Hand-over note: arc welding robot for jobbing shops

The customer builds welding cells for shops that make frames and brackets in small batches. They need a floor-mounted, six-axis MIG/MAG welding arm that carries its own wire feeder, torch and wire spool. They would take 400 a year. It is a mid-priced product: it must cost less than a premium arm, but not feel like a cheap one.

What they need:
- 6 kg payload, its centre up to 100 mm in front of the tool face and 50 mm off the face's axis.
- 1,453 mm reach to the wrist centre, all round the base with no dead sector.
- At least 150°/s at the base and shoulder, and 300°/s at every other axis.
- Return to a taught point within 0.1 mm at the tool face.
- Welding at 300 A, 60 % duty. No cable may hang in loops near the jig or the workpiece; that is their main complaint today.
- At most 150 kg with feeder and full spool, for their existing pedestals.
- IP54, among spatter, fume and grinding dust.
- The arm holds its position when power is cut. If the control fails and the base axis runs past its range, the main parts must survive.

What it must fit:
- Their cabinet: 220 V three-phase servo supply, 3.3 kW in all, and 24 V.
- Wire spools S 200 to EN ISO 544: 200 mm across, 55 mm wide, 50.5 mm bore, a 10 mm driving hole at 44.5 mm radius, 5 kg of wire.
- Their torch adapters: 45 H7 pilot, six M4 on a 52 mm circle, and a 4 mm dowel at 26 mm radius.

Processes and suppliers are open.

The designer's answer:

**What the brief comes down to**

The payload weighs 59 N. Its centre lies at most √(176² + 50²) = 183 mm from the J5 axis, since the tool face stands 76 mm from that axis. J5 and J4 must therefore each hold 10.8 N m, besides the wrist's own small weight, and J6 must hold 59 × 0.05 = 2.9 N m. The shoulder case is the arm stretched out level. The base case is a full-speed swing in that pose.

**Keeping the cable off the jig**

1. *The torch cable runs inside.* A cable outside the forearm needs slack for J4 and J5, and the slack is the loop they complain about. Here it enters on the J4 axis and leaves through the tool flange. It is 16 mm across with 42 mm² of copper, so 300 A is 7.1 A/mm². It shares a 36 mm guide tube with two 7 mm motor leads, and passes the wrist in a 19 mm bush. A rotary coupling in the torch mount takes up the twist.

2. *The wrist motors sit at the fork's root.* Motors behind the elbow would balance better, but would need two concentric drive tubes through J4. Its reducer has a 41 mm bore, which leaves 2.5 mm a side round the guide tube's bore. Two 100 W motors therefore lie crosswise in the forearm, and a belt runs down each prong of the fork.

3. *J6 goes round the hole.* The left belt turns a shaft on the J5 axis. Spur gears of 17, 20 and 24 teeth and a 12:60 bevel pair then drive a hollow flange. J5 motion also turns J6, and the controller must correct for this.

**Reach and strength**

4. *Links.* 78 mm from J1 to J2, 606 mm to J3, then 146 mm up and 755 mm forward: 78 + 606 + √(146² + 755²) = 1,453 mm.

5. *Iron as far as the elbow, aluminium beyond.* Base, turret, lower arm and elbow are ductile iron. An aluminium lower arm of the same section would save over 10 kg but bend 2.4 times as far, and by the present estimate the mass limit does not force it. The forearm is A356 with tube walls of mostly 5 to 7 mm, because its weight loads J2 and J3.

6. *No balancer.* With estimated masses, the stretched arm loads J2 with 9.81 × (24 × 0.28 + 20 × 0.70 + 5.3 × 1.06 + 0.8 × 1.38 + 6 × 1.55) ≈ 360 N m. The reducer is rated at 412 N m. A spring would add parts for a margin that is already there.

7. *Drives.*

| Axis | Motor | Ratio | Needed / rated, N m | Top speed | Motor at that speed |
|---|---|---|---|---|---|
| J1 | 750 W | 100 | no weight / 190 | 184°/s | 3,070 rpm |
| J2 | 1.5 kW | 105 | 360 / 412 | 171°/s | 2,993 rpm |
| J3 | 750 W | 81 | about 105 / 140 | 370°/s | 4,995 rpm |
| J4 | 100 W | 94 | 10.8 / 20 | 360°/s | 5,625 rpm |
| J5 | 100 W | 80 | 10.8 / 15 | 360°/s | 4,800 rpm |
| J6 | 100 W | 19.6 | 2.9 / 5.3 | 1,026°/s | 3,350 rpm |

J1 to J3 use cycloidal reducers, J4 and J5 strain-wave units. Each motor has a 24 V brake and an absolute encoder.

**A full circle at the base**

8. *The J1 motor stands beside the axis.* On the axis it would block the harness. A 31-tooth pinion drives a 69-tooth wheel on a hollow reducer, and a 35 mm guide tube leads the cables through.

9. *The J1 stop slides.* A fixed post 14 mm long and a dog 16 mm wide at 108 mm radius would end the swing about 8° short on each side. Here the dog pushes the post 18 mm along a slot, so J1 passes 180° both ways and stops near 181.5°.

10. *Two soft tubes take an overrun.* The stretched, loaded arm has about 41 kg m² by estimate: ½ × 41 × 3.2² = 210 J, or some 235 J with the rotor, once the drive is cut. A 12 × 1.5 mm steel tube yields at 49.5 mm² × 235 MPa = 11.6 kN. It folds 15 mm and takes 175 J; friction in the slot should take the rest. The tube is then replaced.

**Welding gear**

11. The feeder stands on the elbow behind the J4 entry, on acetal insulators with cupped washers. The spool hangs on the turret, where it loads neither J2 nor J3. A pin in its driving hole turns a hub with a felt brake. A phenolic spacer, sleeves and a ceramic dowel insulate the torch from the tool flange.

**Making 400 a year**

- *Castings:* sand-cast, with draft and 2 mm of stock on machined faces. Die-casting tools would not pay back at this volume.
- *Sheet parts:* laser-cut, some bent. The J1 dog and stop plate are wear steel.
- *Wrist body, cheek and covers:* milled from aluminium 6061, to hold their bearing seats true.
- *Round parts:* turned from bar. The J1 gears stay unhardened. The J6 spur gears carry more, so their teeth alone are induction hardened.
- *Spool cover:* formed from clear polycarbonate.
- *Bought:* motors, reducers, the bevel pair, belts, pulleys, bearings, seals, plugs, feeder and torch.

**Cables**

- J3 to J6 and the feeder share an 18 mm sleeve up the lower arm. J1 and J2 have their own leads.
- A clamp on the turret separates J1's twist from J2's bending. The sleeve's cores twist 180° in 0.29 m, or 620°/m, against a rating of 900°/m.
- Power and signals have separate, differently coded plugs.

**Assembly and service**

1. Fit the guide tube and J1 stop to the base. Build the J1 reducer into the turret on the bench, lower the turret and screw it down from below.
2. Add the J1 motor, J2 reducer and motor, lower arm, elbow and J3 motor.
3. Screw the J4 reducer to the empty forearm, using ten of its twelve holes; the forearm's flat top hides the other two from a driver. Fix both from inside the belt case.
4. Fit the J5 reducer with the wrist's right cheek in the fork, and screw the bench-built wrist body to it. Add the tool flange, J6 input, motors and belts.
5. Pull the tested harness up from the base, plug it in and fit the covers. Fill with grease, add the welding gear and set the zeros.

The J4 reducer can later come off only together with the forearm.

**Check against the brief**

- Payload: static torque met at every axis; J2 and J3 rest on estimated masses.
- Reach and full circle: met, 1,453 mm and 180° each way.
- Speeds: met by the motors' top speeds, 171°/s at the slower of J1 and J2 and 360°/s at the slowest other axis; to be tested under full load. J2 and J3 have almost no motor speed left.
- 0.1 mm repeatability: to be tested. J6 gear play is about 10 minutes of arc, or 0.12 mm at the wire, 41 mm off the axis. At the tool face's dowel, 26 mm off, it is 0.08 mm, which leaves little for the other five axes. J6 must therefore come to each taught point from the same side, or its gears must mesh with less play.
- 300 A at 60 % duty: to be tested. The torch neck and mount are rated at 350 A, but their duty and the cable's heating have to be proved.
- No loops near the jig: missed, except from elbow to torch. The wire conduit bows behind the elbow, the harness sleeve loops at the shoulder and the elbow, and the welding lead and gas hose hang free from the welding source to the feeder; the cell has to guide them as far as the base. From there clamps on the turret and lower arm must carry both, and a trial over the full range of J1 to J3 must set their slack and show that every bow clears the jig. Where the clamps sit, so that lead and hose follow J1 and J2 without a snag, has still to be worked out. The model below has no such clamps, and that holds up its release.
- Mass: not shown yet. The estimate is 125 kg plus 10.5 kg of welding gear = 135.5 kg, against 150 kg at most; to be weighed, and the castings thinned if they use up the 14.5 kg between.
- IP54: to be tested. The elbow's neck and the fork's gap are open, with bungs and foam behind them. The wrist relies on sealed bearings, narrow gaps and small seals, so I would not claim more for it.
- Holding without power: brakes on all axes; to be tested.
- Overrun: missed, as a failed control can leave the drive pushing; with it cut, to be tested, first a tube in a press, then the whole arm. The 235 J assume 184°/s and a cut drive. The motor's top 5,000 rpm would make them 235 × (5,000 / 3,070)² = 623 J, so J1's drive needs a speed limit of its own, set at 3,070 rpm or 184°/s; so far only current limits are planned. It can still push with its peak of 480 N m, which is 480 / 0.108 = 4.4 kN at the stop and adds 67 J over the 15 mm. So the sliding stop must trip a switch that cuts it just past 180°, as the turret itself stands alike at 181° and −179°, and the tubes must be sized for the push until the cut takes hold. The switch's place, the time of the cut, and the tubes, dog and screws that bear the higher force have to be worked out. The model has neither the switch nor such tubes, which holds up its release too.
- Supply: voltages met, with 220 V motors and 24 V brakes; power to be tested. The motors' ratings add up to 1.5 + 2 × 0.75 + 3 × 0.1 = 3.3 kW, and losses come on top if all run at full load together. The controller must therefore cap the drives' joint input at 3.3 kW, which slows moves that load every axis; this cap has still to be set up.
- Spool: met. A 50 mm hub enters the 50.5 mm bore, an 8.5 mm pin the 10 mm hole at 44.5 mm radius, and the hand nut closes on the 55 mm width. The cover is 230 mm across inside, for a spool of 200 mm.
- Torch adapter: met at the bare tool flange, with a 45 H7 pilot, six M4 on a 52 mm circle and a 4 mm dowel at 26 mm radius. The insulating spacer covers the 45 mm pilot and offers one of 26 mm, so an adapter that sits straight on the flange must bring its own insulation. Robot torch mounts usually do; the customer's must be checked for it before release, and a bare one needs an insulated joint of its own, which the model doesn't have.
- Price: not costed. Parts and labour at 400 a year have to be priced and compared with a premium arm before release. Flash lines and deep pocket edges on the castings need dressing by hand.
- Further weak spot: the J1 and J2 leads twist 180° in about 0.5 m, which is their full rating of 360°/m. They need a longer loop in the base, or cable rated for more twist.

design.py (build123d, millimetres) builds the pieces and their assembly, and ends with product, the parts list, where each made piece names the folder of its shop programs. Its other words: bodies: what moves as one, the first standing still; joins: how the copies of a body hold; joints: a tree, each at 0 in the pose drawn; stops: copies that meet at the end of a range; couples: gears, screws, belts and cables; followers: pushed along until they touch; springs: their two ends; cables: drawn only; order: each copy with the way it comes from, and how far; show: about six seconds of the product at work; stands: false if it is held, hung or bolted down; mounted: what a wall, door or bench holds; pushed: stays until it is moved on; yearly: how many are made in a year; spec: the ratings, loads, sizes and flows of such a product; drives: what moves each axis; tools: tool points with their payload. Part 1 of 6:

FILE: design.py
"""Six-axis arc welding robot, 6 kg, 1453 mm reach, with wire feeder, torch and spool. It faces -y."""
import math
from functools import cache
from typing import NamedTuple

from build123d import *


# ---------------------------------------------------------------- ways to state a size
XY, YZ, XZ = Plane.XY, Plane.YZ, Plane.XZ  # on YZ a point is (y, z) and the level is x; on XZ it is (x, z) and the level is -y
CUT, KEEP = Mode.SUBTRACT, Mode.INTERSECT
PITCH = {2.5: 0.45, 3: 0.5, 4: 0.7, 5: 0.8, 6: 1, 8: 1.25, 10: 1.5, 12: 1.75}  # ISO 261
CLEAR = {2.5: 2.9, 3: 3.4, 4: 4.5, 5: 5.5, 6: 6.6, 8: 9, 10: 11}  # ISO 273
FINE_CLEAR, M3_COUNTERBORE = {2.5: 2.7}, 6.4  # ISO 273 fine; the counterbore leaves a cap screw's head more room than its shank has
WIDE = ("seat", "bore", "recess")  # flat-bottomed: H7 with a lead-in, H7 behind a wider step, and plain
LEAD_IN, MOUTH = 0.5, 0.6  # a seat as shallow as MOUTH is only the lead-in of a bore that is cut from its far end
TIGHT = 0.02  # interference of dowels and the larger bearing rings; the miniature rings have half
DIAMOND_PLAY = 0.03  # a diamond pin's head is so much under its shank (e7)


class Round(NamedTuple):
    """A circle that an outline runs round. Its other points are corners, (u, v) or (u, v, radius)."""
    u: float
    v: float
    r: float


class Holes(NamedTuple):
    """Like holes in the face at that level, which looks along way. kind: drill, tap, ream, or one of WIDE."""
    plane: Plane
    level: float
    way: int
    points: list
    d: float
    depth: float
    kind: str = "drill"
    through: bool = False
    sink: tuple = ()  # (d, depth) of a counterbore, or (d,) of a 90 degree countersink
    cored: float = 0  # the diameter that is open before machining
    above: float = 0  # metal that stands in front of the face


class Pocket(NamedTuple):
    """A milled floor at that level, with the metal in front of it cleared inside the outline. An open one has no walls."""
    plane: Plane
    level: float
    way: int
    outline: list
    above: float
    open: bool = False


def polar(r, angle, centre=(0, 0)):
    return centre[0] + r * math.cos(math.radians(angle)), centre[1] + r * math.sin(math.radians(angle))


def ring(pcd, count, start=0, centre=(0, 0)):
    return [polar(pcd / 2, start + 360 * k / count, centre) for k in range(count)]


def box(u0, u1, v0, v1, r=0):
    return [(u0, v0, r), (u1, v0, r), (u1, v1, r), (u0, v1, r)]


def square(side, r=0, centre=(0, 0)):
    return box(centre[0] - side / 2, centre[0] + side / 2, centre[1] - side / 2, centre[1] + side / 2, r)


def both(half):
    """The whole of an outline or a set of holes that is symmetric about u = 0."""
    return [*half, *((-p[0], *p[1:]) for p in reversed(half) if p[0])]


def slot(centre, length, width):
    return [Round(centre[0] + side * length / 2, centre[1], width / 2) for side in (-1, 1)]


def level_plane(plane, level, way=1, point=(0, 0)):
    return Plane(plane.offset(level).from_local_coords(tuple(point)), plane.x_dir, plane.z_dir * way)


def facing(plane, level, way=1, point=(0, 0), turn=0):
    """The place of a part whose z axis looks out of a face."""
    return Location(level_plane(plane, level, way, point)) * Rot(0, 0, turn)


# ---------------------------------------------------------------- axes
SHOULDER = (-78, 297)  # J2, as (y, z)
ARM_LENGTH = 606  # J2 to J3
ELBOW_RISE = 146  # J3 to the J4 line
FOREARM_LENGTH = 755  # along the J4 line to J5
ARM_LEAN, FOREARM_LIFT, WRIST_DROP = 25.3, 8.4, 85

GROUND = Location()
ARM = Pos(0, *SHOULDER) * Rot(-ARM_LEAN, 0, 0)
ELBOW = ARM * Pos(0, 0, ARM_LENGTH) * Rot(ARM_LEAN - FOREARM_LIFT, 0, 0)
FOREARM = ELBOW * Pos(0, 0, ELBOW_RISE)
WRIST = FOREARM * Pos(0, -FOREARM_LENGTH, 0) * Rot(WRIST_DROP - 90, 0, 0)
CENTRE = [(0, 0)]
STOCK = 2  # machining stock on the castings
GASKET, GASKET_T = 1, 1.2  # squeezed and free
GASKET_SINK = (GASKET_T - GASKET) / 2
BUNG_T, THIN_BUNG_T, BUNG_SQUEEZE = 10, 6, 0.4  # rubber blocks that grip the harness
SEAL_RING_T = 1  # bonded seals under the grease plugs


# ---------------------------------------------------------------- servo motors, with 24 V brake and absolute encoder
class Servo(NamedTuple):
    side: float
    corner: float
    pilot: float
    pilot_height: float
    pcd: float
    screw: float
    flange: float
    body: float  # from the flange's face to the encoder
    length: float
    shaft: float
    shaft_length: float
    rotor: float
    encoder: float


SERVO_130 = Servo(130, 24, 110, 5, 145, 8, 12, 112, 161, 22, 55, 70, 62)  # J2
SERVO_90 = Servo(90, 10, 80, 3, 100, 6, 12, 102, 126, 19, 40, 48, 56)  # J1 and J3
SERVO_40 = Servo(40, 4, 30, 2.5, 46, 4, 6, 70, 86, 8, 13, 18, 34)  # J4 to J6
KEY = (6, 6, 25)  # DIN 6885 A, on the shafts of J1 to J3
KEY_SEAT, KEYWAY, KEY_END = 3.5, 2.8, 5
FLAT = 0.5  # depth of the flats under the pulleys' set screws

# ---------------------------------------------------------------- base
BASE_TOP, FOOT_TOP, PAD_HEIGHT = 100, 16, 3
BASE_RADII, BASE_FLAT, BASE_CEILING = (102, 95), 88, 75
FRONT_RIB = [(FOOT_TOP - 1, 27, -104, -96.5), (BASE_TOP + STOCK, 17, -99, -92.8)]  # z, half width, and the y of its face and of its blended root
BOX_BACK, BOX_TOP, BOX_EAVES = 181, 120, 105
FOOT = both([(67, -105, 5), (105, -67, 5), (105, 86, 5), (96, 104, 8), (96, BOX_BACK + STOCK + 1.5, 3)])
FOOT_PAD = [(64, 102, 3), (48, 102, 3), (48, 76, 3), (76, 48, 3), (102, 48, 3), (102, 64, 3)]
BOX_PLAN = both([(52, 60, 3), (55, 98, 12), (94, 137, 6), (94, BOX_BACK + STOCK, 3)])
BOX_SECTION = both([(94, FOOT_TOP - 2), (82, BOX_EAVES, 4), (56, BOX_TOP + STOCK, 4)])
BOX_CEILING = 80
BOX_WINDOW = box(-67, 67, 18, BOX_CEILING - 2, 8)
FLOOR_OPENING, FLOOR_PLATE, FLOOR_SEAT = 136, 160, 8
ANCHORS = both([(70, -88), (88, -70), (88, 70), (70, 88)])
J1_SEAT = 97  # face of the reducer's carrier
J1_CARRIER_SCREWS = [polar(55, 45 + 90 * k + step) for k in range(4) for step in (-18, 0, 18)]
TUBE_OD, TUBE_ID, TUBE_FLANGE, TUBE_FLANGE_T, TUBE_TOP = 40, 35, 68, 4, 198
TUBE_SCREWS = ring(55, 3, 90)
HARNESS_WAYS = {"sleeve": (-2, 2, 18), "J1 power": (11, 6, 6), "J1 encoder": (13, -2, 5), "J2 power": (2, -12, 7), "J2 encoder": (10, -8, 5)}  # x, y and diameter in the guide tube
SLEEVE_X, SLEEVE_Y, SLEEVE_SIZE = HARNESS_WAYS["sleeve"]
BASE_BUNG_Y, BASE_BUNG = 110, both([(29.9, 17.6, 3), (28.9, 62.4, 3)])  # shuts the box, and leaves the cables the whole drum to twist in
BASE_BUNG_WAYS = {"sleeve": (SLEEVE_X, 30), "J1 power": (-20, 43), "J1 encoder": (20, 45), "J2 power": (-11, 52), "J2 encoder": (11, 55)}  # x and z
HARNESS_BORE = 38
PLATE_T = 4
CONNECTOR_PLATE = both([(88, 5, 4), (78, 102, 4)])
CONNECTOR_PLATE_SCREWS = both([(30, 10), (76, 66), (72, 95), (0, 96)])
CONNECTORS, CODING = [(-41, 37), (41, 37)], (-12, 12)  # motor power; brakes and signals. Each has its coding rib in another place
CONNECTOR_CUTOUT, CONNECTOR_HOLES = (48, 35), [(u, v) for u in (-35, 35) for v in (-16, 16)]  # size 6B bulkhead housing
CONNECTOR_SCREWS = [(x + u, z + v) for x, z in CONNECTORS for u, v in CONNECTOR_HOLES]
EARTH_STUD, LOCK_WASHER_T, LUG_T = (-54, 68), 1.5, 0.8
BATTERY_Y, BATTERY_FLOOR = 149.5, 90  # the encoders' cell has a well of its own, walled off from the mains
BOARD, BOARD_AT, BOARD_T, BOARD_POST = (96, 24), (-3, BATTERY_Y), 1.6, 8  # encoder backup board
BOARD_HOLES = [(u, v) for u in (-44, 44) for v in (-8, 8)]
BOARD_PLUG, HOLDER_HOLES = (34, 0), [(13.25, -6), (-33.23, 6)]
BOARD_POSTS = [(BOARD_AT[0] + u, BOARD_AT[1] + v) for u, v in BOARD_HOLES]
BATTERY_LEAD_HOLE = (49, BATTERY_Y)
LID, LID_T = box(-59, 59, BATTERY_Y - 23, BATTERY_Y + 23, 5), 2  # flush with the box's top
LID_SEAT = BOX_TOP - LID_T - GASKET
LID_SCREWS = both([(36, BATTERY_Y - 18.5), (36, BATTERY_Y + 18.5)])
LID_OPENING = box(-53, 53, BATTERY_Y - 14, BATTERY_Y + 14, 5.5)
# The turret's dog pushes the J1 stop along its slot from either side, so J1 passes 180 degrees both ways and ends at 181.5
# There a soft steel tube meets the slot's end. In an overrun it folds up at about 12 kN, 16 with the stop's friction, and takes the stretched arm's 235 J in 15 mm; it is then renewed
J1_STOP_Y, J1_STOP_FLOOR, J1_STOP_TOP, J1_STOP_TRAVEL, J1_STOP_PLAY = 108, 102, 136, 18, 0.2
J1_STOP_FOOT, J1_STOP_POST = (12, 9), (7, 5)  # half length and half width
CRUSH_TUBE, CRUSH_SEAT, CRUSH_Z = (12, 1.5, 25), 3, 111  # diameter, wall and length; how deep it sits in the stop; its height
J1_STOP_SLOT = J1_STOP_TRAVEL + CRUSH_TUBE[2] - CRUSH_SEAT  # beyond each end of the foot
STOP_SEAT = both([(50, 86, 3), (54, 99, 6), (62, 107, 6), (62, 128, 6)])  # the box's shoulders are filled out round the slot
STOP_PLATE, STOP_PLATE_T, STOP_PLATE_SCREWS = both([(20, 90, 10), (29, 87.5, 6), (44, 87.5, 4), (58, 106, 8), (58, 126.2, 3)]), 6, both([(36, 94), (46, 121), (15, 121)])


def j1_stop_plan(size, travel=0, play=0, r=2):
    return box(-size[0] - travel, size[0] + travel, J1_STOP_Y - size[1] - play, J1_STOP_Y + size[1] + play, r)


ZERO_BLOCK, ZERO_HEIGHT, ZERO_SCREWS = box(-10, 10, -97, -89, 2), 7, both([(6, -93)])
ZERO_NOTCH, ZERO_HOLE = 1.2, 5  # half the width of the notches that a gauge blade lines up, and the size of the gauge pin
BASE_CUTS = {
    **{f"{end} pads": Pocket(XY, 0, -1, box(-104, 104, side * 46, side * 104), STOCK, True) for end, side in (("front", -1), ("rear", 1))},
    "floor plate seat": Holes(XY, PAD_HEIGHT, -1, CENTRE, FLOOR_PLATE + 1, FLOOR_SEAT - PAD_HEIGHT, "recess", cored=FLOOR_OPENING),
    "floor plate screws": Holes(XY, FLOOR_SEAT, -1, ring(149, 6, 0), 4, 8, "tap"),
    "carrier screws": Holes(XY, BASE_CEILING, -1, J1_CARRIER_SCREWS, CLEAR[8], BASE_TOP + STOCK - BASE_CEILING, through=True, sink=(15, 1.5)),
    "reducer face": Holes(XY, BASE_TOP + STOCK, 1, CENTRE, 184, STOCK, "recess", cored=30),
    "zero block seat": Pocket(XY, BASE_TOP, 1, box(-30, 30, -108, -80, 11), STOCK),
    "carrier pilot": Holes(XY, BASE_TOP, 1, CENTRE, 128, BASE_TOP - J1_SEAT, "seat", cored=30),
    "guide tube seat": Holes(XY, J1_SEAT, 1, CENTRE, TUBE_FLANGE, TUBE_FLANGE_T, "seat", cored=30),
    "harness bore": Holes(XY, J1_SEAT - TUBE_FLANGE_T, 1, CENTRE, HARNESS_BORE, J1_SEAT - TUBE_FLANGE_T - BASE_CEILING, "recess", True, cored=30),
    "guide tube screws": Holes(XY, J1_SEAT - TUBE_FLANGE_T, 1, TUBE_SCREWS, 4, 10, "tap"),
    "lid face": Pocket(XY, BOX_TOP, 1, box(-70, 70, 60, 185), STOCK, True),
    "J1 stop slot": Pocket(XY, J1_STOP_FLOOR, 1, j1_stop_plan(J1_STOP_FOOT, J1_STOP_SLOT, J1_STOP_PLAY, 3.2), BOX_TOP - J1_STOP_FLOOR),
    "stop plate screws": Holes(XY, BOX_TOP, 1, STOP_PLATE_SCREWS, 5, 12, "tap"),
    "lid seat": Pocket(XY, LID_SEAT, 1, box(-82, 82, BATTERY_Y - 23.5, BOX_BACK + 8, 11), BOX_TOP - LID_SEAT),
    "battery well": Pocket(XY, BATTERY_FLOOR, 1, LID_OPENING, LID_SEAT - BATTERY_FLOOR),
    "lid screws": Holes(XY, LID_SEAT, 1, LID_SCREWS, 4, 8, "tap"),
    "zero block screws": Holes(XY, BASE_TOP, 1, ZERO_SCREWS, 3, 7, "tap"),
    "anchor holes": Holes(XY, 0, -1, ANCHORS, CLEAR[10], FOOT_TOP, through=True),
    "anchor seats": Holes(XY, FOOT_TOP, 1, ANCHORS, 18, 1.5, "recess", above=2),
    "connector face": Pocket(XZ, -BOX_BACK, -1, box(-97, 97, 0, 122), STOCK + 2, True),
    "connector plate screws": Holes(XZ, -BOX_BACK, -1, CONNECTOR_PLATE_SCREWS, 4, 8, "tap"),
    "bonding screw": Holes(XZ, 99.5, 1, [(0, 86)], 6, 11, "tap", sink=(12, 1.5), above=2),  # takes the cell's earth strap
}
BATTERY_HOLES = (Holes(XY, BATTERY_FLOOR, 1, BOARD_POSTS, 3, 5, "tap"), Holes(XY, BATTERY_FLOOR, 1, [BATTERY_LEAD_HOLE], 4, BATTERY_FLOOR - BOX_CEILING + 1, through=True))
BASE_TOOLING = Holes(XY, FOOT_TOP, 1, both([(97, -20), (97, 20)]), 6, FOOT_TOP - PAD_HEIGHT, through=True)  # hold it on the mill, and later take the floor's dowels

# ---------------------------------------------------------------- J1 drive
J1_FLANGE, J1_CASE, J1_CARRIER = (176, 107, 119), 150, 128  # the flange's diameter, underside and top
J1_CASE_SCREWS = ring(164, 16, 11.25)
J1_RATIO, J1_MODULE, J1_WHEEL_TEETH, J1_PINION_TEETH = 45, 2, 69, 31
J1_MOTOR_ANGLE, J1_MOTOR_FACE = 66, 212
J1_MOTOR = polar(J1_MODULE * (J1_WHEEL_TEETH + J1_PINION_TEETH) / 2, J1_MOTOR_ANGLE)
J1_WHEEL_Z, J1_WHEEL_WIDTH, J1_WHEEL_SCREWS = 166, 10, ring(82, 6, 0)
J1_BEARING, J1_BEARING_Z, J1_SEAL = (50, 65, 7), 180, (40, 62, 7)
J1_WHEEL_PILOT, J1_JOURNAL = 62, J1_BEARING[0] + TIGHT  # m6, in a bearing of C3 clearance; the outer ring slides into its H7 seat
J1_WHEEL = [(31.5, 0), (69.5, 0), (71, 0.5), (71, 9.5), (69.5, J1_WHEEL_WIDTH), (27, J1_WHEEL_WIDTH), (27, 14), (J1_JOURNAL / 2, 14), (J1_JOURNAL / 2, 20.5), (24.5, 21), (21.5, 21), (21, 20.5), (21, 3), (J1_WHEEL_PILOT / 2, 3), (J1_WHEEL_PILOT / 2, 0.5)]
J1_PINION = [(10, 0), (31.5, 0), (33, 0.5), (33, 11.5), (31.5, 12), (18, 12), (18, 39), (17, 40), (10, 40), (9.5, 39.5), (9.5, 0.5)]
J1_PINION_Z, J1_PINION_SCREW = 165, 24
# The J1 gears are of 42CrMo4 as sold (30 HRC), hobbed last on their finished bores, so no quench moves the teeth. Their flanks bear 290 MPa at the peak, of about 750
# The J6 gears bear 660 MPa, and have their teeth alone induction hardened; their bores and journals are then ground true to the teeth.
# Their backlash leaves 0.08 radially, against 0.02 of growth, 0.03 of run-out and 0.02 on the centres
J1_BACKLASH, J6_BACKLASH, BEVEL_BACKLASH = 0.06, 0.03, 0.01  # taken off each gear's teeth: a mesh has twice as much

# ---------------------------------------------------------------- turret
SKIRT, DECK, TUB_FLOOR, TUB_TOP = 88, (157, 174), 182, 210
HOOD_R, HOOD_WALL = 94, 9
J2_FACE, J2_WALL, J2_MOTOR_FACE = -73, -40, -20
HOOD = [(J2_FACE, -101, 3), (J2_FACE + 3, -102, 0.4), (-30, -106, -0.4), (24, -106, 0.5), (59, -74, 1.3)]  # x, the y of its toe, and draft
HOOD_SWELL, HOOD_SWELL_OFFSET = [(0, -56), (73, -56), (76, -27), (73, -23), (0, -23)], 20  # round the J2 grease port, so far forward of the axis
ROOF_PAD, ROOF_PAD_TOP = box(-74, -60, 8, 40, 3), 189
HOOD_ROOM = [(-80, -95), (24, -97), (62, -68)]
HOOD_EDGE = [(-10, 400), (-10, 338, 22), (46, 312, 20), (46, TUB_TOP, 13), (100, TUB_TOP), (100, 400)]  # the open side, from the front
DECK_PLAN = [(-92, -66, 20), (-52, -104, 20), (44, -104, 50), (92, -56, 50), (92, 94, 6), (-60, 94, 20), (-92, 60, 20)]
TUB_RIM = [*DECK_PLAN[:2], (68, -123, 30), (91, -62, 50), (91, 93, 6), *DECK_PLAN[5:]]
TUB_ROOM = [[(-50, -60), (-50, -92), (40, -92, 42), (82, -52, 42), (82, 48, 4), (10, 48), (10, -60)], [(-50, -60), (-50, -112), (60, -112, 22), (83, -60, 42), (83, 48.5, 4), (10, 48.5), (10, -60)]]
WEB, WEB_X = [(-98, 170), (78, 170), (78, 224), (8, 334), SHOULDER, (-136, 240)], (-66, -48)
WEB_WINDOW = [(-34, 190, 6), (50, 190, 10), (50, 231, 14), (22, 262, 12), (-1, 234, 30)]
WEB_RIB = [(70, 170), (81, 170), (81, 227, 6), (10, 342), (2, 332), (70, 222, 6)]
WEB_SPOKE = [polar(r, angle, SHOULDER) for r, angle in ((85, -24), (112, -23), (112, -18), (85, -17))]
HARNESS_BRACKET = [(72, 207, 1), (83, 213, 2), (83, 229, 2), (44, 290, 1), (37, 285, 1), (41, 279, 1), Round(28, 261, 7.5), (47, 263, 2), (66, 234, 2), Round(56, 217, 7.5), (69, 213, 1)]
HARNESS_BRACKET_SCREWS, HARNESS_BRACKET_X, HARNESS_BRACKET_T = [(44, 271), (28, 261), (72, 227), (56, 217)], -84, 3
J2_LUG = [(*polar(r, a, SHOULDER), 3) for r, a in ((92, 251), (114, 251), (114, 270), (92, 270))]  # ends the forward swing
DOG_FACE, DOG_T, DOG_SCREWS = 107, 6, both([(9, 167), (21, 167)])
DOG = both([(8, 129, 2), (8, 137, 10), (15, 160, 3), (29.5, 160, 2), (29.5, 174, 2)])
SIDE_PADS, SIDE_FACE, SIDE_RECESS = [(-30, 188), (18, 188)], 94, box(-50, 46, 173, 205, 8)
SPOOL_BRACKET_SCREWS = [(y, z) for y in (66, 116) for z in (172, 192)]
J2_CASE, J2_CARRIER, J2_FLANGE, J2_RATIO = 146, 128, (176, 10), 105  # sizes inside the flange
J2_CASE_PCD = 163
J2_PIN_ANGLE = 150
J2_CASE_SCREWS, J2_CASE_PIN = ring(J2_CASE_PCD, 12, 15), polar(J2_CASE_PCD / 2, J2_PIN_ANGLE)
J2_DIAMOND = (5, 10, 10, 1)  # diameter, shank, head and land. The pilot centres the case; the pin only clocks it, and gives 0.12 each way toward the axis
GREASE_PORTS = [(-30, 164), (39, 164)]
J1_CEILING, J1_ROOF = 179, 187  # underside and top of the roof over the J1 gears
J1_VENT = (-20, 58)  # J1 is filled from a side port until grease shows here, over the teeth; the air left in the pinion's well takes up its expansion
J2_VENT = polar(71, 90, SHOULDER)  # lets air and old grease out
J2_ZERO = polar(J2_CASE_PCD / 2, 120)  # a gauge pin passes arm, reducer and turret when the arm stands upright
LEAD_CLIP, LEAD_CLIP_AT = (15, 19, 12, 16), (48, 16)  # bore, outside, width and reach of the clip for the J1 and J2 leads; its screw
# A clamp behind the web holds the sleeve on the turret, clear of the guide tube's rim and of the window: J1 twists it below the clamp, and J2 bends the loop beyond
SLEEVE_CLAMP, SLEEVE_CLAMP_RUN = (SLEEVE_SIZE, 23, 12, 20), 37  # sizes as for the lead clip; how far it lies along the sleeve's slant
SLEEVE_SLANT = Pos(SLEEVE_X, SLEEVE_Y, 213) * Rot(0, 0, -19) * Rot(0, 28, 0)  # the sleeve leaves the J1 axis along -x of this
SLEEVE_CLAMP_PLACE = SLEEVE_SLANT * Pos(-SLEEVE_CLAMP_RUN, SLEEVE_CLAMP[3], -SLEEVE_CLAMP[1] / 2)
SLEEVE_CLAMP_SCREW = Holes(Plane(SLEEVE_CLAMP_PLACE), 0, 1, CENTRE, 6, 13, "tap")
TURRET_CUTS = {
    "J1 flange face": Pocket(XY, J1_FLANGE[2], -1, square(180), STOCK, True),
    "J1 case pilot": Holes(XY, J1_FLANGE[2], -1, CENTRE, J1_CASE, 30, "seat", cored=J1_CASE - 5),
    "centre gear bearing": Holes(XY, J1_CEILING, -1, CENTRE, J1_BEARING[1], J1_BEARING_Z + J1_BEARING[2] - J1_CEILING, "seat", cored=46),
    "guide tube seal": Holes(XY, J1_BEARING_Z + J1_BEARING[2], -1, CENTRE, J1_SEAL[1], 8, "bore", cored=46),
    "J1 case screws": Holes(XY, J1_FLANGE[2], -1, J1_CASE_SCREWS, 6, 16, "tap"),
    "J1 motor face": Pocket(XY, J1_MOTOR_FACE, 1, square(100, 11, J1_MOTOR), STOCK),
    "J1 motor pilot": Holes(XY, J1_MOTOR_FACE, 1, [J1_MOTOR], SERVO_90.pilot, 5, "seat", cored=74),
    "J1 motor screws": Holes(XY, J1_MOTOR_FACE, 1, ring(SERVO_90.pcd, 4, 45, J1_MOTOR), 6, 11, "tap"),
    "lead clip screw": Holes(XY, J1_MOTOR_FACE + STOCK, 1, [LEAD_CLIP_AT], 5, 12, "tap", sink=(18, STOCK)),
    "J1 vent": Holes(XY, J1_ROOF, 1, [J1_VENT], 6, J1_ROOF - J1_CEILING, "tap", True, sink=(12, 1.5), above=1),
    "J2 flange face": Holes(YZ, J2_FACE - STOCK, -1, [SHOULDER], 182, STOCK, "recess", cored=J2_CASE - 5),
    "J2 case pilot": Holes(YZ, J2_FACE, -1, [SHOULDER], J2_CASE, 32, "seat", cored=J2_CASE - 5),
    "J2 case screws": Holes(YZ, J2_FACE, -1, [(SHOULDER[0] + u, SHOULDER[1] + v) for u, v in J2_CASE_SCREWS], 6, 18, "tap"),
    "J2 zero hole": Holes(YZ, J2_FACE, -1, [(SHOULDER[0] + J2_ZERO[0], SHOULDER[1] + J2_ZERO[1])], ZERO_HOLE, 10, "ream"),
    "J2 case pin": Holes(YZ, J2_FACE, -1, [(SHOULDER[0] + J2_CASE_PIN[0], SHOULDER[1] + J2_CASE_PIN[1])], 5 - TIGHT, 10, "ream"),
    "harness bracket face": Pocket(YZ, HARNESS_BRACKET_X, -1, box(10, 95, 198, 300, 11), STOCK),
    "harness bracket screws": Holes(YZ, HARNESS_BRACKET_X, -1, HARNESS_BRACKET_SCREWS, 4, 9, "tap"),
    "right grease ports": Holes(YZ, -92, -1, GREASE_PORTS, 6, 10, "tap", sink=(12, 1.5), above=1),
    "J2 motor face": Pocket(YZ, J2_MOTOR_FACE, 1, square(133, 27, SHOULDER), STOCK),
    "J2 motor pilot": Holes(YZ, J2_WALL, -1, [SHOULDER], SERVO_130.pilot, J2_MOTOR_FACE + STOCK - J2_WALL, "bore", True, cored=SERVO_130.pilot - 5),
    "J2 motor pilot's mouth": Holes(YZ, J2_MOTOR_FACE, 1, [SHOULDER], SERVO_130.pilot, MOUTH, "seat"),
    "J2 motor screws": Holes(YZ, J2_MOTOR_FACE, 1, ring(SERVO_130.pcd, 4, 45, SHOULDER), 8, 12, "tap"),
    "J2 vent": Holes(YZ, J2_MOTOR_FACE - 2, 1, [J2_VENT], 6, 11, "tap", sink=(12, 1.5), above=2),
    "side pads": Pocket(YZ, SIDE_FACE, 1, box(-45, 130, 160, 205), STOCK, True),
    "side pad threads": Holes(YZ, SIDE_FACE, 1, SIDE_PADS, 6, 7, "tap"),
    "spool bracket screws": Holes(YZ, SIDE_FACE, 1, SPOOL_BRACKET_SCREWS, 6, 10, "tap"),
    "left grease ports": Holes(YZ, 92, 1, GREASE_PORTS, 6, 10, "tap", sink=(12, 1.5), above=1),
    "dog face": Pocket(XZ, DOG_FACE, 1, box(-44, 44, 150, 175, 9), STOCK),
    "dog screws": Holes(XZ, DOG_FACE, 1, DOG_SCREWS, 6, 13, "tap"),
    "J1 zero notch": Pocket(XZ, SKIRT - 1.5, 1, [Round(0, z, ZERO_NOTCH) for z in (123, 132)], 1.5),
    "J2 grease port": Holes(XZ, HOOD_R - SHOULDER[0], 1, [(-33, SHOULDER[1])], 8, 14, "tap", sink=(16, 2), above=2),
}
TURRET_TOOLING = (  # hold it on the mill
    Holes(XY, 188, 1, [(58, -58), (-38, 86), (-82, -50)], 6, 71, through=True),
    Holes(YZ, J2_FACE - STOCK, -1, [polar(J2_CASE_PCD / 2, a, SHOULDER) for a in (15, 285, 345)], 5, J2_MOTOR_FACE - J2_FACE, through=True))
GREASE_WAYS = {
    "right grease ways": Holes(YZ, -92, -1, GREASE_PORTS, 5, 32, through=True),
    "left grease ways": Holes(YZ, 92, 1, GREASE_PORTS, 5, 32, through=True),
    "J2 grease way": Holes(XZ, HOOD_R - SHOULDER[0], 1, [(-33, SHOULDER[1])], 6.75, 68, through=True),
    "J2 vent way": Holes(YZ, J2_MOTOR_FACE - 2, 1, [J2_VENT], 5, 20, through=True),
}

# ---------------------------------------------------------------- spool and its holder
SPOOL_AT, SPOOL_X, SPOOL_D, SPOOL_WIDTH, SPOOL_BORE = (90, 252), 155, 200, 55, 50.5  # EN ISO 544, S 200
BRACKET_T, BRACKET_X, BRACKET_Y, BRACKET_Z, BEND_R = 5, 130, (54, 128), (162, 206), 5
BRACKET_HEAD, BRACKET_TILT, BRACKET_HEAD_WIDTH, BRACKET_LIP = (168, 382), 12, 62, 50  # middle of the top edge
BRACKET_TOP = Plane((BRACKET_X, *BRACKET_HEAD), (1, 0, 0), (0, *polar(1, 90 - BRACKET_TILT)))
EYE_PLATE, EYE_PLATE_T, EYE_SCREWS, EYE, EYE_D = box(34, 74, -18, 54, 3), 3, [(42, -9), (42, 22)], (57, 17), 10
CONDUIT_D = 6
SPINDLE_SCREWS, COVER_T, COVER_R, COVER_DEPTH, COVER_GAP = ring(64, 3, 30), 2, 120, 92, (10, 110)
SPOOL_DRIVE, SPOOL_DRIVE_HOLE = polar(44.5, 90), (10, 10)  # EN ISO 544 driving hole: its place, diameter and depth
SPOOL_WASHER, SPOOL_WASHER_SET = (43, 57, 2), 1.8  # rubber under the hand nut keeps it tight as the plastics warm and creep: sizes, and squeezed
# A pin in the driving hole turns the hub with the spool, so the hand nut carries no torque. The brake stays inside the hub: its spring presses with 120 N, for about 1 N m on the spool and 11 N on the wire
SPINDLE_X = BRACKET_X + BRACKET_T + COVER_T
SPINDLE_FLANGE, SPINDLE_END, SPINDLE_D, SPINDLE_NOSE, SPINDLE_FLAT = 8, 66, 20, 14, 5.5
DRAG_WASHER, KEYED_WASHER, DRAG_SHIM = (21, 53, 2), (26, 2), (8.4, 24, 2)
HUB_BACK, HUB_SEAT, HUB_WEB, HUB_NOSE, HUB_THREAD, HUB_BORE = SPINDLE_FLANGE + DRAG_WASHER[2], SPOOL_X - SPINDLE_X, 44, 85, (42, 2), 28
DRAG_SPRING = {"wire": 2.5, "outer": 22, "active_coils": 4, "free_length": 29, "fitted_length": SPINDLE_END - HUB_WEB - KEYED_WASHER[1]}
SPINDLE = [(0, 0), (39, 0), (40, 1), (40, SPINDLE_FLANGE - 1), (39, SPINDLE_FLANGE), (SPINDLE_D / 2 - 0.08, SPINDLE_FLANGE), (SPINDLE_D / 2 - 0.08, HUB_WEB - 3), (SPINDLE_D / 2 - 1, HUB_WEB - 2),
           (SPINDLE_NOSE / 2, HUB_WEB - 2), (SPINDLE_NOSE / 2, SPINDLE_END - 0.5), (SPINDLE_NOSE / 2 - 0.5, SPINDLE_END), (0, SPINDLE_END)]
SPOOL_HUB = [(SPINDLE_D / 2 + 0.5, HUB_BACK), (51.5, HUB_BACK), (52, HUB_BACK + 0.5), (52, HUB_SEAT), (25, HUB_SEAT), (25, SPINDLE_END - 2), (24, SPINDLE_END - 1), (HUB_THREAD[0] / 2, SPINDLE_END - 1), (HUB_THREAD[0] / 2, HUB_NOSE - 1),
             (HUB_THREAD[0] / 2 - 1, HUB_NOSE), (HUB_BORE / 2 + 0.5, HUB_NOSE), (HUB_BORE / 2, HUB_NOSE - 0.5), (HUB_BORE / 2, HUB_WEB), (SPINDLE_D / 2, HUB_WEB), (SPINDLE_D / 2, HUB_BACK + 0.5)]
HUB_RELIEF = (19.5, SPINDLE_END - 1, SPINDLE_END + 3)  # radius and ends
HUB_PIN = Holes(XY, HUB_SEAT, 1, [SPOOL_DRIVE], 5, HUB_SEAT - HUB_BACK, "tap", True)  # a cap screw's head is the pin
SPOOL_CAP_T = 10
SPOOL_CAP = [(HUB_THREAD[0] / 2 + 0.3, 0), (28.5, 0), (29, 0.5), (29, SPOOL_CAP_T - 1), (28, SPOOL_CAP_T), (HUB_THREAD[0] / 2 + 0.3, SPOOL_CAP_T), (HUB_THREAD[0] / 2, SPOOL_CAP_T - 0.3), (HUB_THREAD[0] / 2, 0.3)]

# ---------------------------------------------------------------- lower arm
ARM_PARTING, ARM_WALLS = -106, (16, 16, 16, 15, 13, 11.5, 10.5, 9)
ARM_ROWS = [  # along the arm; front and back; outer and inner side; outer and inner edge radius
    (0, -72, 72, -152, -92, 15, 8), (50, -70, 64, -161, -93, 16, 8), (110, -68, 52, -168, -94, 17, 8), (180, -65, 42, -170, -98, 17, 8),
    (260, -61, 35, -162, -99, 17, 8), (340, -58, 33, -149, -97, 16, 8), (420, -56, 35, -139, -91, 15, 8), (490, -55, 41, -131, -84, 14, 8),
    (550, -55, 50, -124, -80, 13, 7), (ARM_LENGTH, -56, 56, -120, -80, 12, 7)]
ARM_ROOT_FACE, ARM_ROOT_SEAT, ARM_ROOT_FLOOR = -88, -92, -108
ARM_HEAD_FACE, ARM_HEAD_FLOOR = -78, -96
ROOT_POCKET = [Round(0, 0, 56), (-46, 92, 22), (40, 92, 22)]
HEAD_POCKET = [Round(0, ARM_LENGTH, 42), (24, 530, 9), (-31, 530, 9)]
J2_OUTPUT_SCREWS = [polar(r, 30 + 120 * k + step) for k in range(3) for r, step in ((34, 0), (48, -17), (48, 0), (48, 17))]
J3_CASE_SCREWS, J3_SPIGOT, J3_FLANGE, J3_CARRIER, J3_RATIO = ring(101, 12, 15), 88, (112, 12), 74, 81
J3_STOP_R, J3_LUG_HALF, J3_LUG_X = 80, 40, -66  # as cast, the lug passes the feeder shelf by 4
STOP_HALF, STOP_Z, STOP_FACE, STOP_FLOOR, STOP_HEIGHT, STOP_SCREWS = 17, (93, 111), -91, -96, 19, both([(8, 102)])  # the block stands in a pocket, whose ends take the blow
STOP_BLOCK = box(-STOP_HALF, STOP_HALF, *STOP_Z, 3.5)
STOP_PAD, STOP_PAD_T = box(STOP_Z[0] + 1, STOP_Z[1] - 1, STOP_FACE - STOP_FLOOR + 1, STOP_HEIGHT, 2), 5  # one at each end, met just past the range
J3_ZERO_R, J3_ZERO_ANGLE = 60, -45  # a gauge pin passes from the arm into the elbow at this angle of J3
ARM_NOTCHES = [(-66, 30, -142, -1), (65, 42, -144, -1), (-66, 58, -101, 1), (-53, 550, -112, -1), (47, 546, -112, -1), (-53, 562, -90, 1), (49, 562, -90, 1)]  # clamping flats: y, z, their x and the way they look
J2_OUTLET = polar(48, 90)  # old grease leaves through the reducer's carrier
ARM_CLAMP = (-5, 514)  # for the clamps of a user's hoses
ARM_BUNGS = {"Root bung": (-131.5, 2, 104, box(-152.9, -110.1, -47.9, 32.9, 9)), "Head bung": (-106.8, -3, 496, box(-120.4, -93.3, -40.5, 28.8, 9))}  # the harness's x and y, level, and outline
ARM_TOOLING = Holes(YZ, -131, -1, [(-32, 76), (27, 77), ARM_CLAMP], 5, 50, through=True)  # hold it on the mill
ARM_CUTS = {
    "root face": Holes(YZ, ARM_ROOT_FACE + STOCK, 1, CENTRE, 150, STOCK, "recess", cored=0),
    "J2 output pilot": Holes(YZ, ARM_ROOT_FACE, 1, CENTRE, J2_CARRIER, ARM_ROOT_FACE - ARM_ROOT_SEAT, "seat"),
    "J2 output screws": Holes(YZ, ARM_ROOT_SEAT, 1, J2_OUTPUT_SCREWS, CLEAR[8], 18, through=True),
    "stop block face": Pocket(YZ, STOP_FACE, 1, box(-38, 38, 85, 124, 11), STOCK),
    "stop block pocket": Pocket(YZ, STOP_FLOOR, 1, box(-STOP_HALF - 0.05, STOP_HALF + 0.05, STOP_Z[0] - 0.2, STOP_Z[1] + 0.2, 3.2), STOP_FACE - STOP_FLOOR),
    "stop block screws": Holes(YZ, STOP_FLOOR, 1, STOP_SCREWS, 8, 19, "tap", True),
    "J2 zero hole": Holes(YZ, ARM_ROOT_SEAT, 1, [J2_ZERO], ZERO_HOLE, 23, "ream", True),
    "J3 zero hole": Holes(YZ, ARM_HEAD_FACE, 1, [(0, ARM_LENGTH - J3_ZERO_R)], ZERO_HOLE, 19, "ream", True),
    "head face": Holes(YZ, ARM_HEAD_FACE + STOCK, 1, [(0, ARM_LENGTH)], 124, STOCK, "recess", cored=0),
    "J3 case pilot": Holes(YZ, ARM_HEAD_FACE, 1, [(0, ARM_LENGTH)], J3_SPIGOT, 5, "seat"),
    "J3 case screws": Holes(YZ, ARM_HEAD_FACE, 1, [(u, ARM_LENGTH + v) for u, v in J3_CASE_SCREWS], 5, 11, "tap"),
    "root floor": Holes(YZ, ARM_ROOT_FLOOR - STOCK, -1, CENTRE, 110, STOCK, "recess"),
    "J2 grease outlet": Holes(YZ, ARM_ROOT_FLOOR, -1, [J2_OUTLET], 6, ARM_ROOT_SEAT - ARM_ROOT_FLOOR, "tap", True),
    "end cap seat": Holes(YZ, ARM_HEAD_FLOOR, -1, [(0, ARM_LENGTH)], 32, 7, "seat", above=1),
    "end cap bore": Holes(YZ, ARM_HEAD_FLOOR + 7, -1, [(0, ARM_LENGTH)], 26, 7, "recess", True),
    "J3 grease outlet": Holes(YZ, ARM_HEAD_FLOOR, -1, [(0, ARM_LENGTH - 30)], 6, 13, "tap", True, sink=(12, 1.5), above=1),
    "fitting threads": Holes(YZ, -171, -1, [(y, z) for y in (-28, 16) for z in (136, 180)], 4, 10, "tap"),
    "lower clamp thread": Holes(YZ, -169, -1, [(-3, 110)], 6, 10, "tap"),
    "upper clamp thread": Holes(YZ, -130, -1, [ARM_CLAMP], 6, 14, "tap", True),
    **{f"clamping flat {k + 1}": Pocket(YZ, x, way, slot((y + math.copysign(8, y), z), 16, 12), 22 if way < 0 else 11) for k, (y, z, x, way) in enumerate(ARM_NOTCHES)},
}

# ---------------------------------------------------------------- belts, HTD 3M, 6 wide
BELT_PITCH, BELT_WIDTH, PULLEY_WIDTH = 3, 6, 9


class Belt(NamedTuple):
    """From the pulley on the axis to the motor's."""
    teeth: int
    pulley: int
    motor: int

    @property
    def radii(self):
        return [n * BELT_PITCH / (2 * math.pi) for n in (self.pulley, self.motor)]

    @property
    def centres(self):
        (r1, r2), c = self.radii, self.teeth * BELT_PITCH / 2
        for _ in range(9):
            a = math.asin((r1 - r2) / c)
            c = (self.teeth * BELT_PITCH - r1 * (math.pi + 2 * a) - r2 * (math.pi - 2 * a)) / (2 * math.cos(a))
        return c

    @property
    def phases(self):
        """How far each pulley is turned for its grooves to meet the teeth."""
        (r1, r2), c = self.radii, self.centres
        a = math.asin((r1 - r2) / c)
        return [90 - math.degrees(a + s / r) for s, r in ((BELT_PITCH / 2, r1), ((BELT_PITCH / 2 - c * math.cos(a)) % BELT_PITCH, r2))]


J4_BELT, J5_BELT, J6_BELT = Belt(101, 60, 32), Belt(175, 24, 24), Belt(215, 50, 18)

# ---------------------------------------------------------------- elbow
NECK = [(2, -60, 4), (-42, -60, 25), (-170, 9, 30), (-238, 29, 6), (-252, 67, 8), (-252, 112, 3), (-159, 112, 3), (-159, 88, 3), (-102, 60, 3), (2, 60, 4)]
NECK_HALF, NECK_WALL = 28, 8
NECK_FACET = Plane((NECK_HALF, -243, 36), z_dir=(10, -10, 1.6))  # runs up the neck's front left edge
LEDGE_GUSSET = [(26, [(-128, 58), (-56, 18), (-56, 58)]), (34, [(-66, 58), (-56, 44), (-56, 58)])]  # blends the neck into the ledge over the motor: x, and its outline there
J4_MOTOR_RIB, J4_MOTOR_RIB_Z = [(50, -186), (104, -186), (104, -193, 3), (50, -240)], (155.5, 160.5)
NECK_ROOM = [(-58, -40, 6), (-170, 19, 20), (-232, 36, 5), (-244, 68, 6), (-244, 84, 5), (-182, 84, 3), (-182, 104, 3), (-163, 104, 3), (-163, 82, 4), (-100, 46, 6), (-58, 46, 6)]
WRIST_LEAD_D, TORCH_CABLE_D, POWER_PIN_D = 7, 16, 10
NECK_BUNG, NECK_BUNG_T, NECK_BUNG_Z = box(-20.3, 20.3, -182.3, -162.7, 2.5), 4, 88  # shuts the belt case off from the open neck
NECK_BUNG_LEADS, NECK_BUNG_EARTH = [(4, -169), (13.5, -169)], (-7, -177)
J3_HUB_FACE, J3_SEAT, J3_MOTOR_FACE, J3_OUTPUT_SCREWS = -46, -43, -27, ring(56, 8, 22.5)
SHELF_FACE, SHELF_SCREWS = 60, [(-16, -85), (16, -85), (36, -50), (36, -12)]
FEEDER_Y = 5
FEEDER_SCREWS = [(-46, FEEDER_Y + 47), (-46, FEEDER_Y - 47), (20, FEEDER_Y - 47)]
BUFFER_AT, BUFFER_FACE, BUFFER = polar(J3_STOP_R, 142.5), J3_LUG_X + 5, (16, 14, 12, 20)  # the pin's diameter and height, and its stud's
GROMMET_AT, GROMMET_FACE, GROMMET_HOLE = (-177, 66), -32, 32
FEEDER_LEAD_HOLE, FEEDER_LEAD_D = (0, -68), 9
# The motors' plugs pass whole through these holes; a split grommet then closes round the leads
GLANDS = {"J3 lead grommet": ((-77, -5), 30, {"power": (7, 5, 6), "encoder": (-1, -9, 5)}), "J4 lead grommet": (GROMMET_AT, 26, {"hybrid": (0, 0, WRIST_LEAD_D)})}  # place, hole, and each lead's place in it and diameter
J4_AXIS, J4_BACK, J4_FRONT, J4_SEAT, J4_R = (0, ELBOW_RISE), 158, 265, 196, 55
J4_MOTOR_ANGLE, J4_MOTOR_FACE, J4_WALL, J4_RATIO = -11, 188, 3, 50
J4_FLOOR = J4_MOTOR_FACE - 5.5  # of the belt case, as cast
J4_MOTOR = polar(J4_BELT.centres, J4_MOTOR_ANGLE, J4_AXIS)
J4_FACETS = both([(28, 88, 6), (56, 120, 14), (56, 177, 14), (26, 208, 14)])
BELT_CASE = [(-28, 88, 6), (28, 88, 6), (44, 99, 10), (112, 99, 9), (112, 161, 9), (64, 166, 12), (26, 208, 14), (-26, 208, 14), (-56, 177, 14), (-56, 120, 14)]
BELT_CASE_WALL, REAR_PLATE_T = 8, 2
REAR_PLATE_SCREWS = [(-24, 93), (24, 93), (105, 104), (105, 156), (60, 164), (21, 203), (-21, 203), (-51.5, 172), (-51.5, 126)]
J4_UNIT, J4_BORE = (93, 68, 70), 41  # case, pilot and output of size 25 with the large hollow shaft
J4_CASE_SCREWS, J4_OUTPUT_HOLES, J4_INPUT_SCREWS = ring(84, 8, 22.5), ring(56, 12, 135), ring(47, 6, 0)
J4_INPUT_PILOT, J4_PULLEY_RECESS = 54, 2  # the input flange's rim (h6) centres the pulley, in an H7 recess so deep
J4_OUTPUT_SCREWS = J4_OUTPUT_HOLES[:10]  # the forearm's flat top hides the last two from a driver
J4_OUTPUT_FACE, J4_INPUT_FACE = J4_SEAT + 39, J4_SEAT - 14
J4_BEARING, J4_SHOULDER = (80, 100, 10), J4_FRONT - 0.5  # sealed; shuts the housing, and shares the forearm's moment with the reducer's own bearing
SIDE_PLATE = [(-215, 89, 2), (-215, 120, 2), (-263, 120, 2), (-263, 96, 2), (-237, 96, 2), (-237, 89, 2)]
SIDE_PLATE_X, SIDE_PLATE_T, SIDE_PLATE_SCREWS = -56, 2, [(-220, 94), (-220, 115), (-249, 102)]
J4_MOTOR_SCREWS, J4_BELT_SLACK = ring(SERVO_40.pcd, 4, -45, J4_MOTOR)[:3], 2  # the three that a driver reaches past the belt; the motor slides in its holes
J4_MOTOR_WASHER = (4.3, 9, 1.6)
# A fixed guard stands between the J4 pulley and the wrist's leads, and its chamfered eye leads them into the guide tube
GUARD_FACE, GUARD_T, GUARD_EYE, GUARD_POST, POST_STUD = 170, 3, 35, 14, 4  # its side toward the pulley; the posts' height and their studs'
GUARD_POSTS = [polar(40, angle, J4_AXIS) for angle in (45, 135, 225)]
GUARD = [*(Round(*p, 5) for p in GUARD_POSTS), Round(*J4_AXIS, 33)]
GUARD_CHAMFER = Holes(XY, 0, -1, [J4_AXIS], GUARD_EYE, GUARD_T, "recess", True, sink=(GUARD_EYE + 3,))
ELBOW_EARTH, J3_GREASE = polar(41.5, 180, J4_AXIS), (-36.5, 0)
ELBOW_TOOLING = (  # hold it on the mill
    Holes(YZ, NECK_HALF, 1, [(-92, 22), (-228, 52)], 6, 68, through=True),
    Holes(YZ, J3_MOTOR_FACE + STOCK, 1, [polar(SERVO_90.pcd / 2, a) for a in (45, -45)], 5, 20, through=True))
ELBOW_CUTS = {
    "J3 hub face": Holes(YZ, J3_HUB_FACE - STOCK, -1, CENTRE, 88, STOCK, "recess"),
    "J3 carrier pilot": Holes(YZ, J3_HUB_FACE, -1, CENTRE, J3_CARRIER, J3_SEAT - J3_HUB_FACE, "seat"),
    "input gear bore": Holes(YZ, J3_SEAT, -1, CENTRE, 34, 19, "recess", True),
    "buffer seat": Holes(YZ, BUFFER_FACE - STOCK, -1, [BUFFER_AT], BUFFER[2], BUFFER[3] + STOCK + 1, "tap", sink=(24, STOCK)),
    "J3 zero hole": Holes(YZ, -44, -1, [polar(J3_ZERO_R, 270 + J3_ZERO_ANGLE)], ZERO_HOLE, 8, "ream", above=1),
    "J4 zero notch": Pocket(YZ, 1.5 - J4_R, -1, slot((2 - J4_FRONT, ELBOW_RISE), 8, 2 * ZERO_NOTCH), 2.5),
    "grommet hole": Holes(YZ, GROMMET_FACE, -1, [GROMMET_AT], GROMMET_HOLE, 14, "recess", True),
    "side plate face": Pocket(YZ, SIDE_PLATE_X, -1, box(-270, -208, 82, 126), STOCK, True),
    "side plate screws": Holes(YZ, SIDE_PLATE_X, -1, SIDE_PLATE_SCREWS, 3, 6, "tap"),

    "J3 motor face": Pocket(YZ, J3_MOTOR_FACE, 1, box(-47, 60, -47, 47, 10.5), STOCK),
    "J3 motor pilot": Holes(YZ, J3_MOTOR_FACE, 1, CENTRE, SERVO_90.pilot, 3.5, "seat", cored=34),
    "J3 output screws": Holes(YZ, J3_MOTOR_FACE - 3.5, 1, J3_OUTPUT_SCREWS, CLEAR[6], 13, through=True, sink=(11, 6.5)),
    "J3 motor screws": Holes(YZ, J3_MOTOR_FACE, 1, ring(SERVO_90.pcd, 4, 45), 6, 11, "tap"),
    **{f"hole for the {name}": Holes(YZ, NECK_HALF, 1, [at], d, NECK_WALL + 1, "recess", True, above=1) for name, (at, d, _) in GLANDS.items()},
    "shelf face": Pocket(XY, SHELF_FACE, 1, box(-58, 62, -99, 18, 11), STOCK),
    "shelf screws": Holes(XY, SHELF_FACE, 1, SHELF_SCREWS, 6, 15, "tap", True),
    "feeder screw relief": Holes(XY, SHELF_FACE, 1, FEEDER_SCREWS[2:], CLEAR[6], 2),
    "feeder lead hole": Holes(XY, SHELF_FACE, 1, [FEEDER_LEAD_HOLE], FEEDER_LEAD_D, 15, through=True),
    "J4 top plug": Holes(XY, 211, 1, [(0, -176)], 8, 13, "tap", True, sink=(22, 1.5)),
    "J4 front face": Pocket(XZ, J4_FRONT, 1, box(-60, 60, 86, 204), STOCK, True),
    "J4 bearing seat": Holes(XZ, J4_FRONT, 1, [J4_AXIS], J4_BEARING[1], J4_BEARING[2] + 1.5, "seat", cored=91),
    "J4 case room": Holes(XZ, J4_FRONT - J4_BEARING[2] - 1.5, 1, [J4_AXIS], J4_UNIT[0] + 2, J4_FRONT - J4_BEARING[2] - 1.5 - J4_SEAT, "recess", cored=63),
    "J4 case pilot": Holes(XZ, J4_SEAT, 1, [J4_AXIS], J4_UNIT[1], J4_SEAT - J4_FLOOR, "seat", True, cored=63),
    "J4 case screws": Holes(XZ, J4_FLOOR, -1, [(u, ELBOW_RISE + v) for u, v in J4_CASE_SCREWS], CLEAR[4], J4_SEAT - J4_FLOOR, through=True, sink=(8, 4.5)),
    "J4 motor face": Pocket(XZ, J4_MOTOR_FACE, 1, box(J4_MOTOR[0] - 22, 124, J4_MOTOR[1] - 24, J4_MOTOR[1] + 24, 8.5), STOCK),
    "J4 rear face": Pocket(XZ, J4_BACK, -1, box(-62, 118, 86, 214, 11), 8),
    "J4 motor pilot": Holes(XZ, J4_FLOOR, -1, [J4_MOTOR], SERVO_40.pilot + J4_BELT_SLACK, J4_MOTOR_FACE - J4_FLOOR, "recess", True),
    "J4 motor screws": Holes(XZ, J4_FLOOR, -1, J4_MOTOR_SCREWS, SERVO_40.screw + J4_BELT_SLACK, J4_MOTOR_FACE - J4_FLOOR, through=True, sink=(11, J4_MOTOR_FACE - J4_WALL - J4_FLOOR)),
    "earth screw": Holes(XZ, J4_FLOOR, -1, [ELBOW_EARTH], 4, J4_SEAT - J4_FLOOR, "tap", True, sink=(10, 1.5)),
    "guard posts": Holes(XZ, J4_FLOOR, -1, GUARD_POSTS, 3, 6, "tap", sink=(9, GUARD_FACE + GUARD_POST - J4_FLOOR)),
    "rear plate screws": Holes(XZ, J4_BACK, -1, REAR_PLATE_SCREWS, 3, 7, "tap"),
    "J3 grease inlet": Holes(XZ, -46, -1, [J3_GREASE], 6, 10, "tap", sink=(12, 1.5), above=1),
    "J3 grease way": Holes(XZ, -46, -1, [J3_GREASE], 5, 30, through=True),
}

# ---------------------------------------------------------------- wire feeder
SHELF_T, SHELF_X, SHELF_Y, SHELF_LIP, SHELF_R = 4, -62, (-60, 64), 16, 4  # the lip stays 7.5 from the feeder's live foot
SHELF_PLAN = [(-26, SHELF_Y[0], 3), (-26, -95, 5), (26, -95, 5), (26, SHELF_Y[0], 3), (48, SHELF_Y[0], 5), (48, 2, 5), (-8, SHELF_Y[1], 5)]  # from the bend round to the bend
FEEDER_FOOT, FEEDER_BASE, FEEDER_WASHER_T = 82, 7, 6
FEED_ROLLS = [(26, -6), (-28, -6)]
INSULATOR_HEIGHT = FEEDER_FOOT - SHELF_FACE - SHELF_T
INSULATOR_TOP = INSULATOR_HEIGHT + FEEDER_BASE + 3  # its sleeve reaches into the cupped washer
INSULATOR = [(2.75, 0), (5.5, 0), (6, 0.5), (6, INSULATOR_HEIGHT), (3.9, INSULATOR_HEIGHT), (3.9, INSULATOR_TOP - 0.5), (3.4, INSULATOR_TOP), (2.75, INSULATOR_TOP)]
FEEDER_WASHER = [(4.3, 0), (6.5, 0), (6.8, 0.3), (6.8, FEEDER_WASHER_T - 0.5), (6.3, FEEDER_WASHER_T), (2.75, FEEDER_WASHER_T), (2.75, 3.5), (4, 3.5), (4, 0.3)]

# ---------------------------------------------------------------- forearm
J5_AXIS = (-FOREARM_LENGTH, 0)
HUB_END, HUB_FLOOR, FOREARM_WALL = J4_OUTPUT_FACE - 2, 246, 5
TUBE_ROWS = [(270, 52, 34, -52, 18, 48), (300, 50, 33, -50, 18, 46), (350, 48, 35, -46, 17, 38), (400, 49, 37, -43, 15, 26), (446, 52, 41, -41, 12, 14)]  # forward; half width, top, bottom; upper and lower radius
FORK = [(-421, 34, 5), (-465, 57, 8), (-502, 57, 120), (-700, 35, 200), (-790, 35, 28), (-790, -35, 28), (-715, -35, 200), (-595, -27, 200), (-439, -44, 6)]
FORK_CROWN = [(-448, 31, 5), (-480, 48, 8), (-504, 48, 110), (-700, 27, 200), (-782, 27, 22), (-782, -28, 22), (-736, -28, 30), (-690, -4, 40), (-450, -6, 6)]
FORK_INSIDE, FORK_WEB, FORK_RIM, FORK_OUTSIDE, FORK_WALL, FORK_COVER_WALL = 47, 52, 58, 69, 4, 3.2
FORK_SCREWS = [(-429, 31), (-531, 49), (-641, 37), (-774, 26), (-774, -26), (-641, -24), (-531, -28), (-444.5, -37.6)]
FORK_GAP = [(-445, -60), (-800, -60), (-800, 70), (-570, 70), (-570, 44), (-502, 52, 100), (-466, 52, 6), (-445, 40, 6)]
J5_BOSS, J5_SEAT, J5_UNIT, J5_RATIO = -26, -47, (62, 42, 49), 80  # case, spigot and output of size 17
J5_SEAT_D, J5_CORED = J5_UNIT[0] + 0.8, J5_UNIT[0] - 3  # milled through the whole boss, in one set-up with the pilot
J5_CASE_SCREWS, J5_OUTPUT_SCREWS = ring(54, 6, 30), ring(42, 12, 15)
WRIST_MOTOR_Z = 23
J5_MOTOR_ANGLE, J6_MOTOR_ANGLE = (math.degrees(math.asin(WRIST_MOTOR_Z / belt.centres)) for belt in (J5_BELT, J6_BELT))
J5_MOTOR, J6_MOTOR = polar(J5_BELT.centres, J5_MOTOR_ANGLE, J5_AXIS), polar(J6_BELT.centres, J6_MOTOR_ANGLE, J5_AXIS)
MOTOR_PLATE, MOTOR_PLATE_T, MOTOR_PLATE_SLOTS, BELT_SLACK = box(-26, 26, -34, 20.5, 5), 3, [(u, -27.5) for u in (-16, 0, 16)], 3
PULLEY_X = 56
BAY_FLOOR, BAY_T, BAY_R, BAY_Y, BAY_HALF, BAY_LIP = -9, 1.5, 1.5, (-573, -446), 45.7, 58  # motor bay cover, under the motors' plugs
BAY_SCREWS, BAY_FOAM = both([(40.5, -563), (40.5, -460)]), 2
FOREARM_BUNG = both([(0, -37.1), (45.6, -35.7, 9), (45.6, 34.8, 7), (0, 36.2)])  # shuts the tube's mouth and grips the wrist's leads; the torch cable slides in it
FOREARM_BUNG_LEADS, TORCH_CABLE_Z = both([(26, -2)]), -20
SEAT_SCREWS, SEAT_PILOT = ring(37, 3, 0), 26
J4_TUBE, J4_TUBE_BACK, J4_TUBE_COLLAR = (36, 39), 171, (44, 2)  # its collar lies between the reducer and the hub
HUB_ROOM, HUB_SPOT_FACE = 33, 64
HUB_STEPS = [(J4_BEARING[0] + 5, J4_FRONT + 1.5), (J4_BEARING[0] + TIGHT / 2, J4_SHOULDER), (J4_BEARING[0] - 1, J4_SHOULDER - J4_BEARING[2] - 1)]  # shoulder, journal and lead: diameter, and where it ends


def fork_side(way, motor, seat):
    y, z = motor
    return {
        "rim": Pocket(YZ, way * FORK_RIM, way, FORK, STOCK, True),
        "motor plate seat": Pocket(YZ, way * FORK_WEB, way, box(y - 28, y + 28, z - 35, z + 21.5, 5.5), FORK_RIM - FORK_WEB),
        "motor window": Pocket(YZ, way * (FORK_INSIDE - 1), way, box(y - 22.5, y + 22.5, z - 20.5, z + 20.5, 4.2), FORK_WEB - FORK_INSIDE + 1),
        "motor plate screws": Holes(YZ, way * FORK_WEB, way, [(y + u, z + v) for u, v in MOTOR_PLATE_SLOTS], 4, 5, "tap", True),
        "wrist seat": seat,
        "cover screws": Holes(YZ, way * FORK_RIM, way, FORK_SCREWS, 3, 6, "tap"),
    }


FORK_TOOLING = [Holes(YZ, way * (FORK_WEB + 0.5), way, [(-470, -22), (-620, 20), (-700, -12)], 5, 6, through=True) for way in (1, -1)]  # hold it on the mill
FORK_PLUGS = [holes._replace(d=6, kind="tap") for holes in FORK_TOOLING]  # the same holes, then tapped and plugged
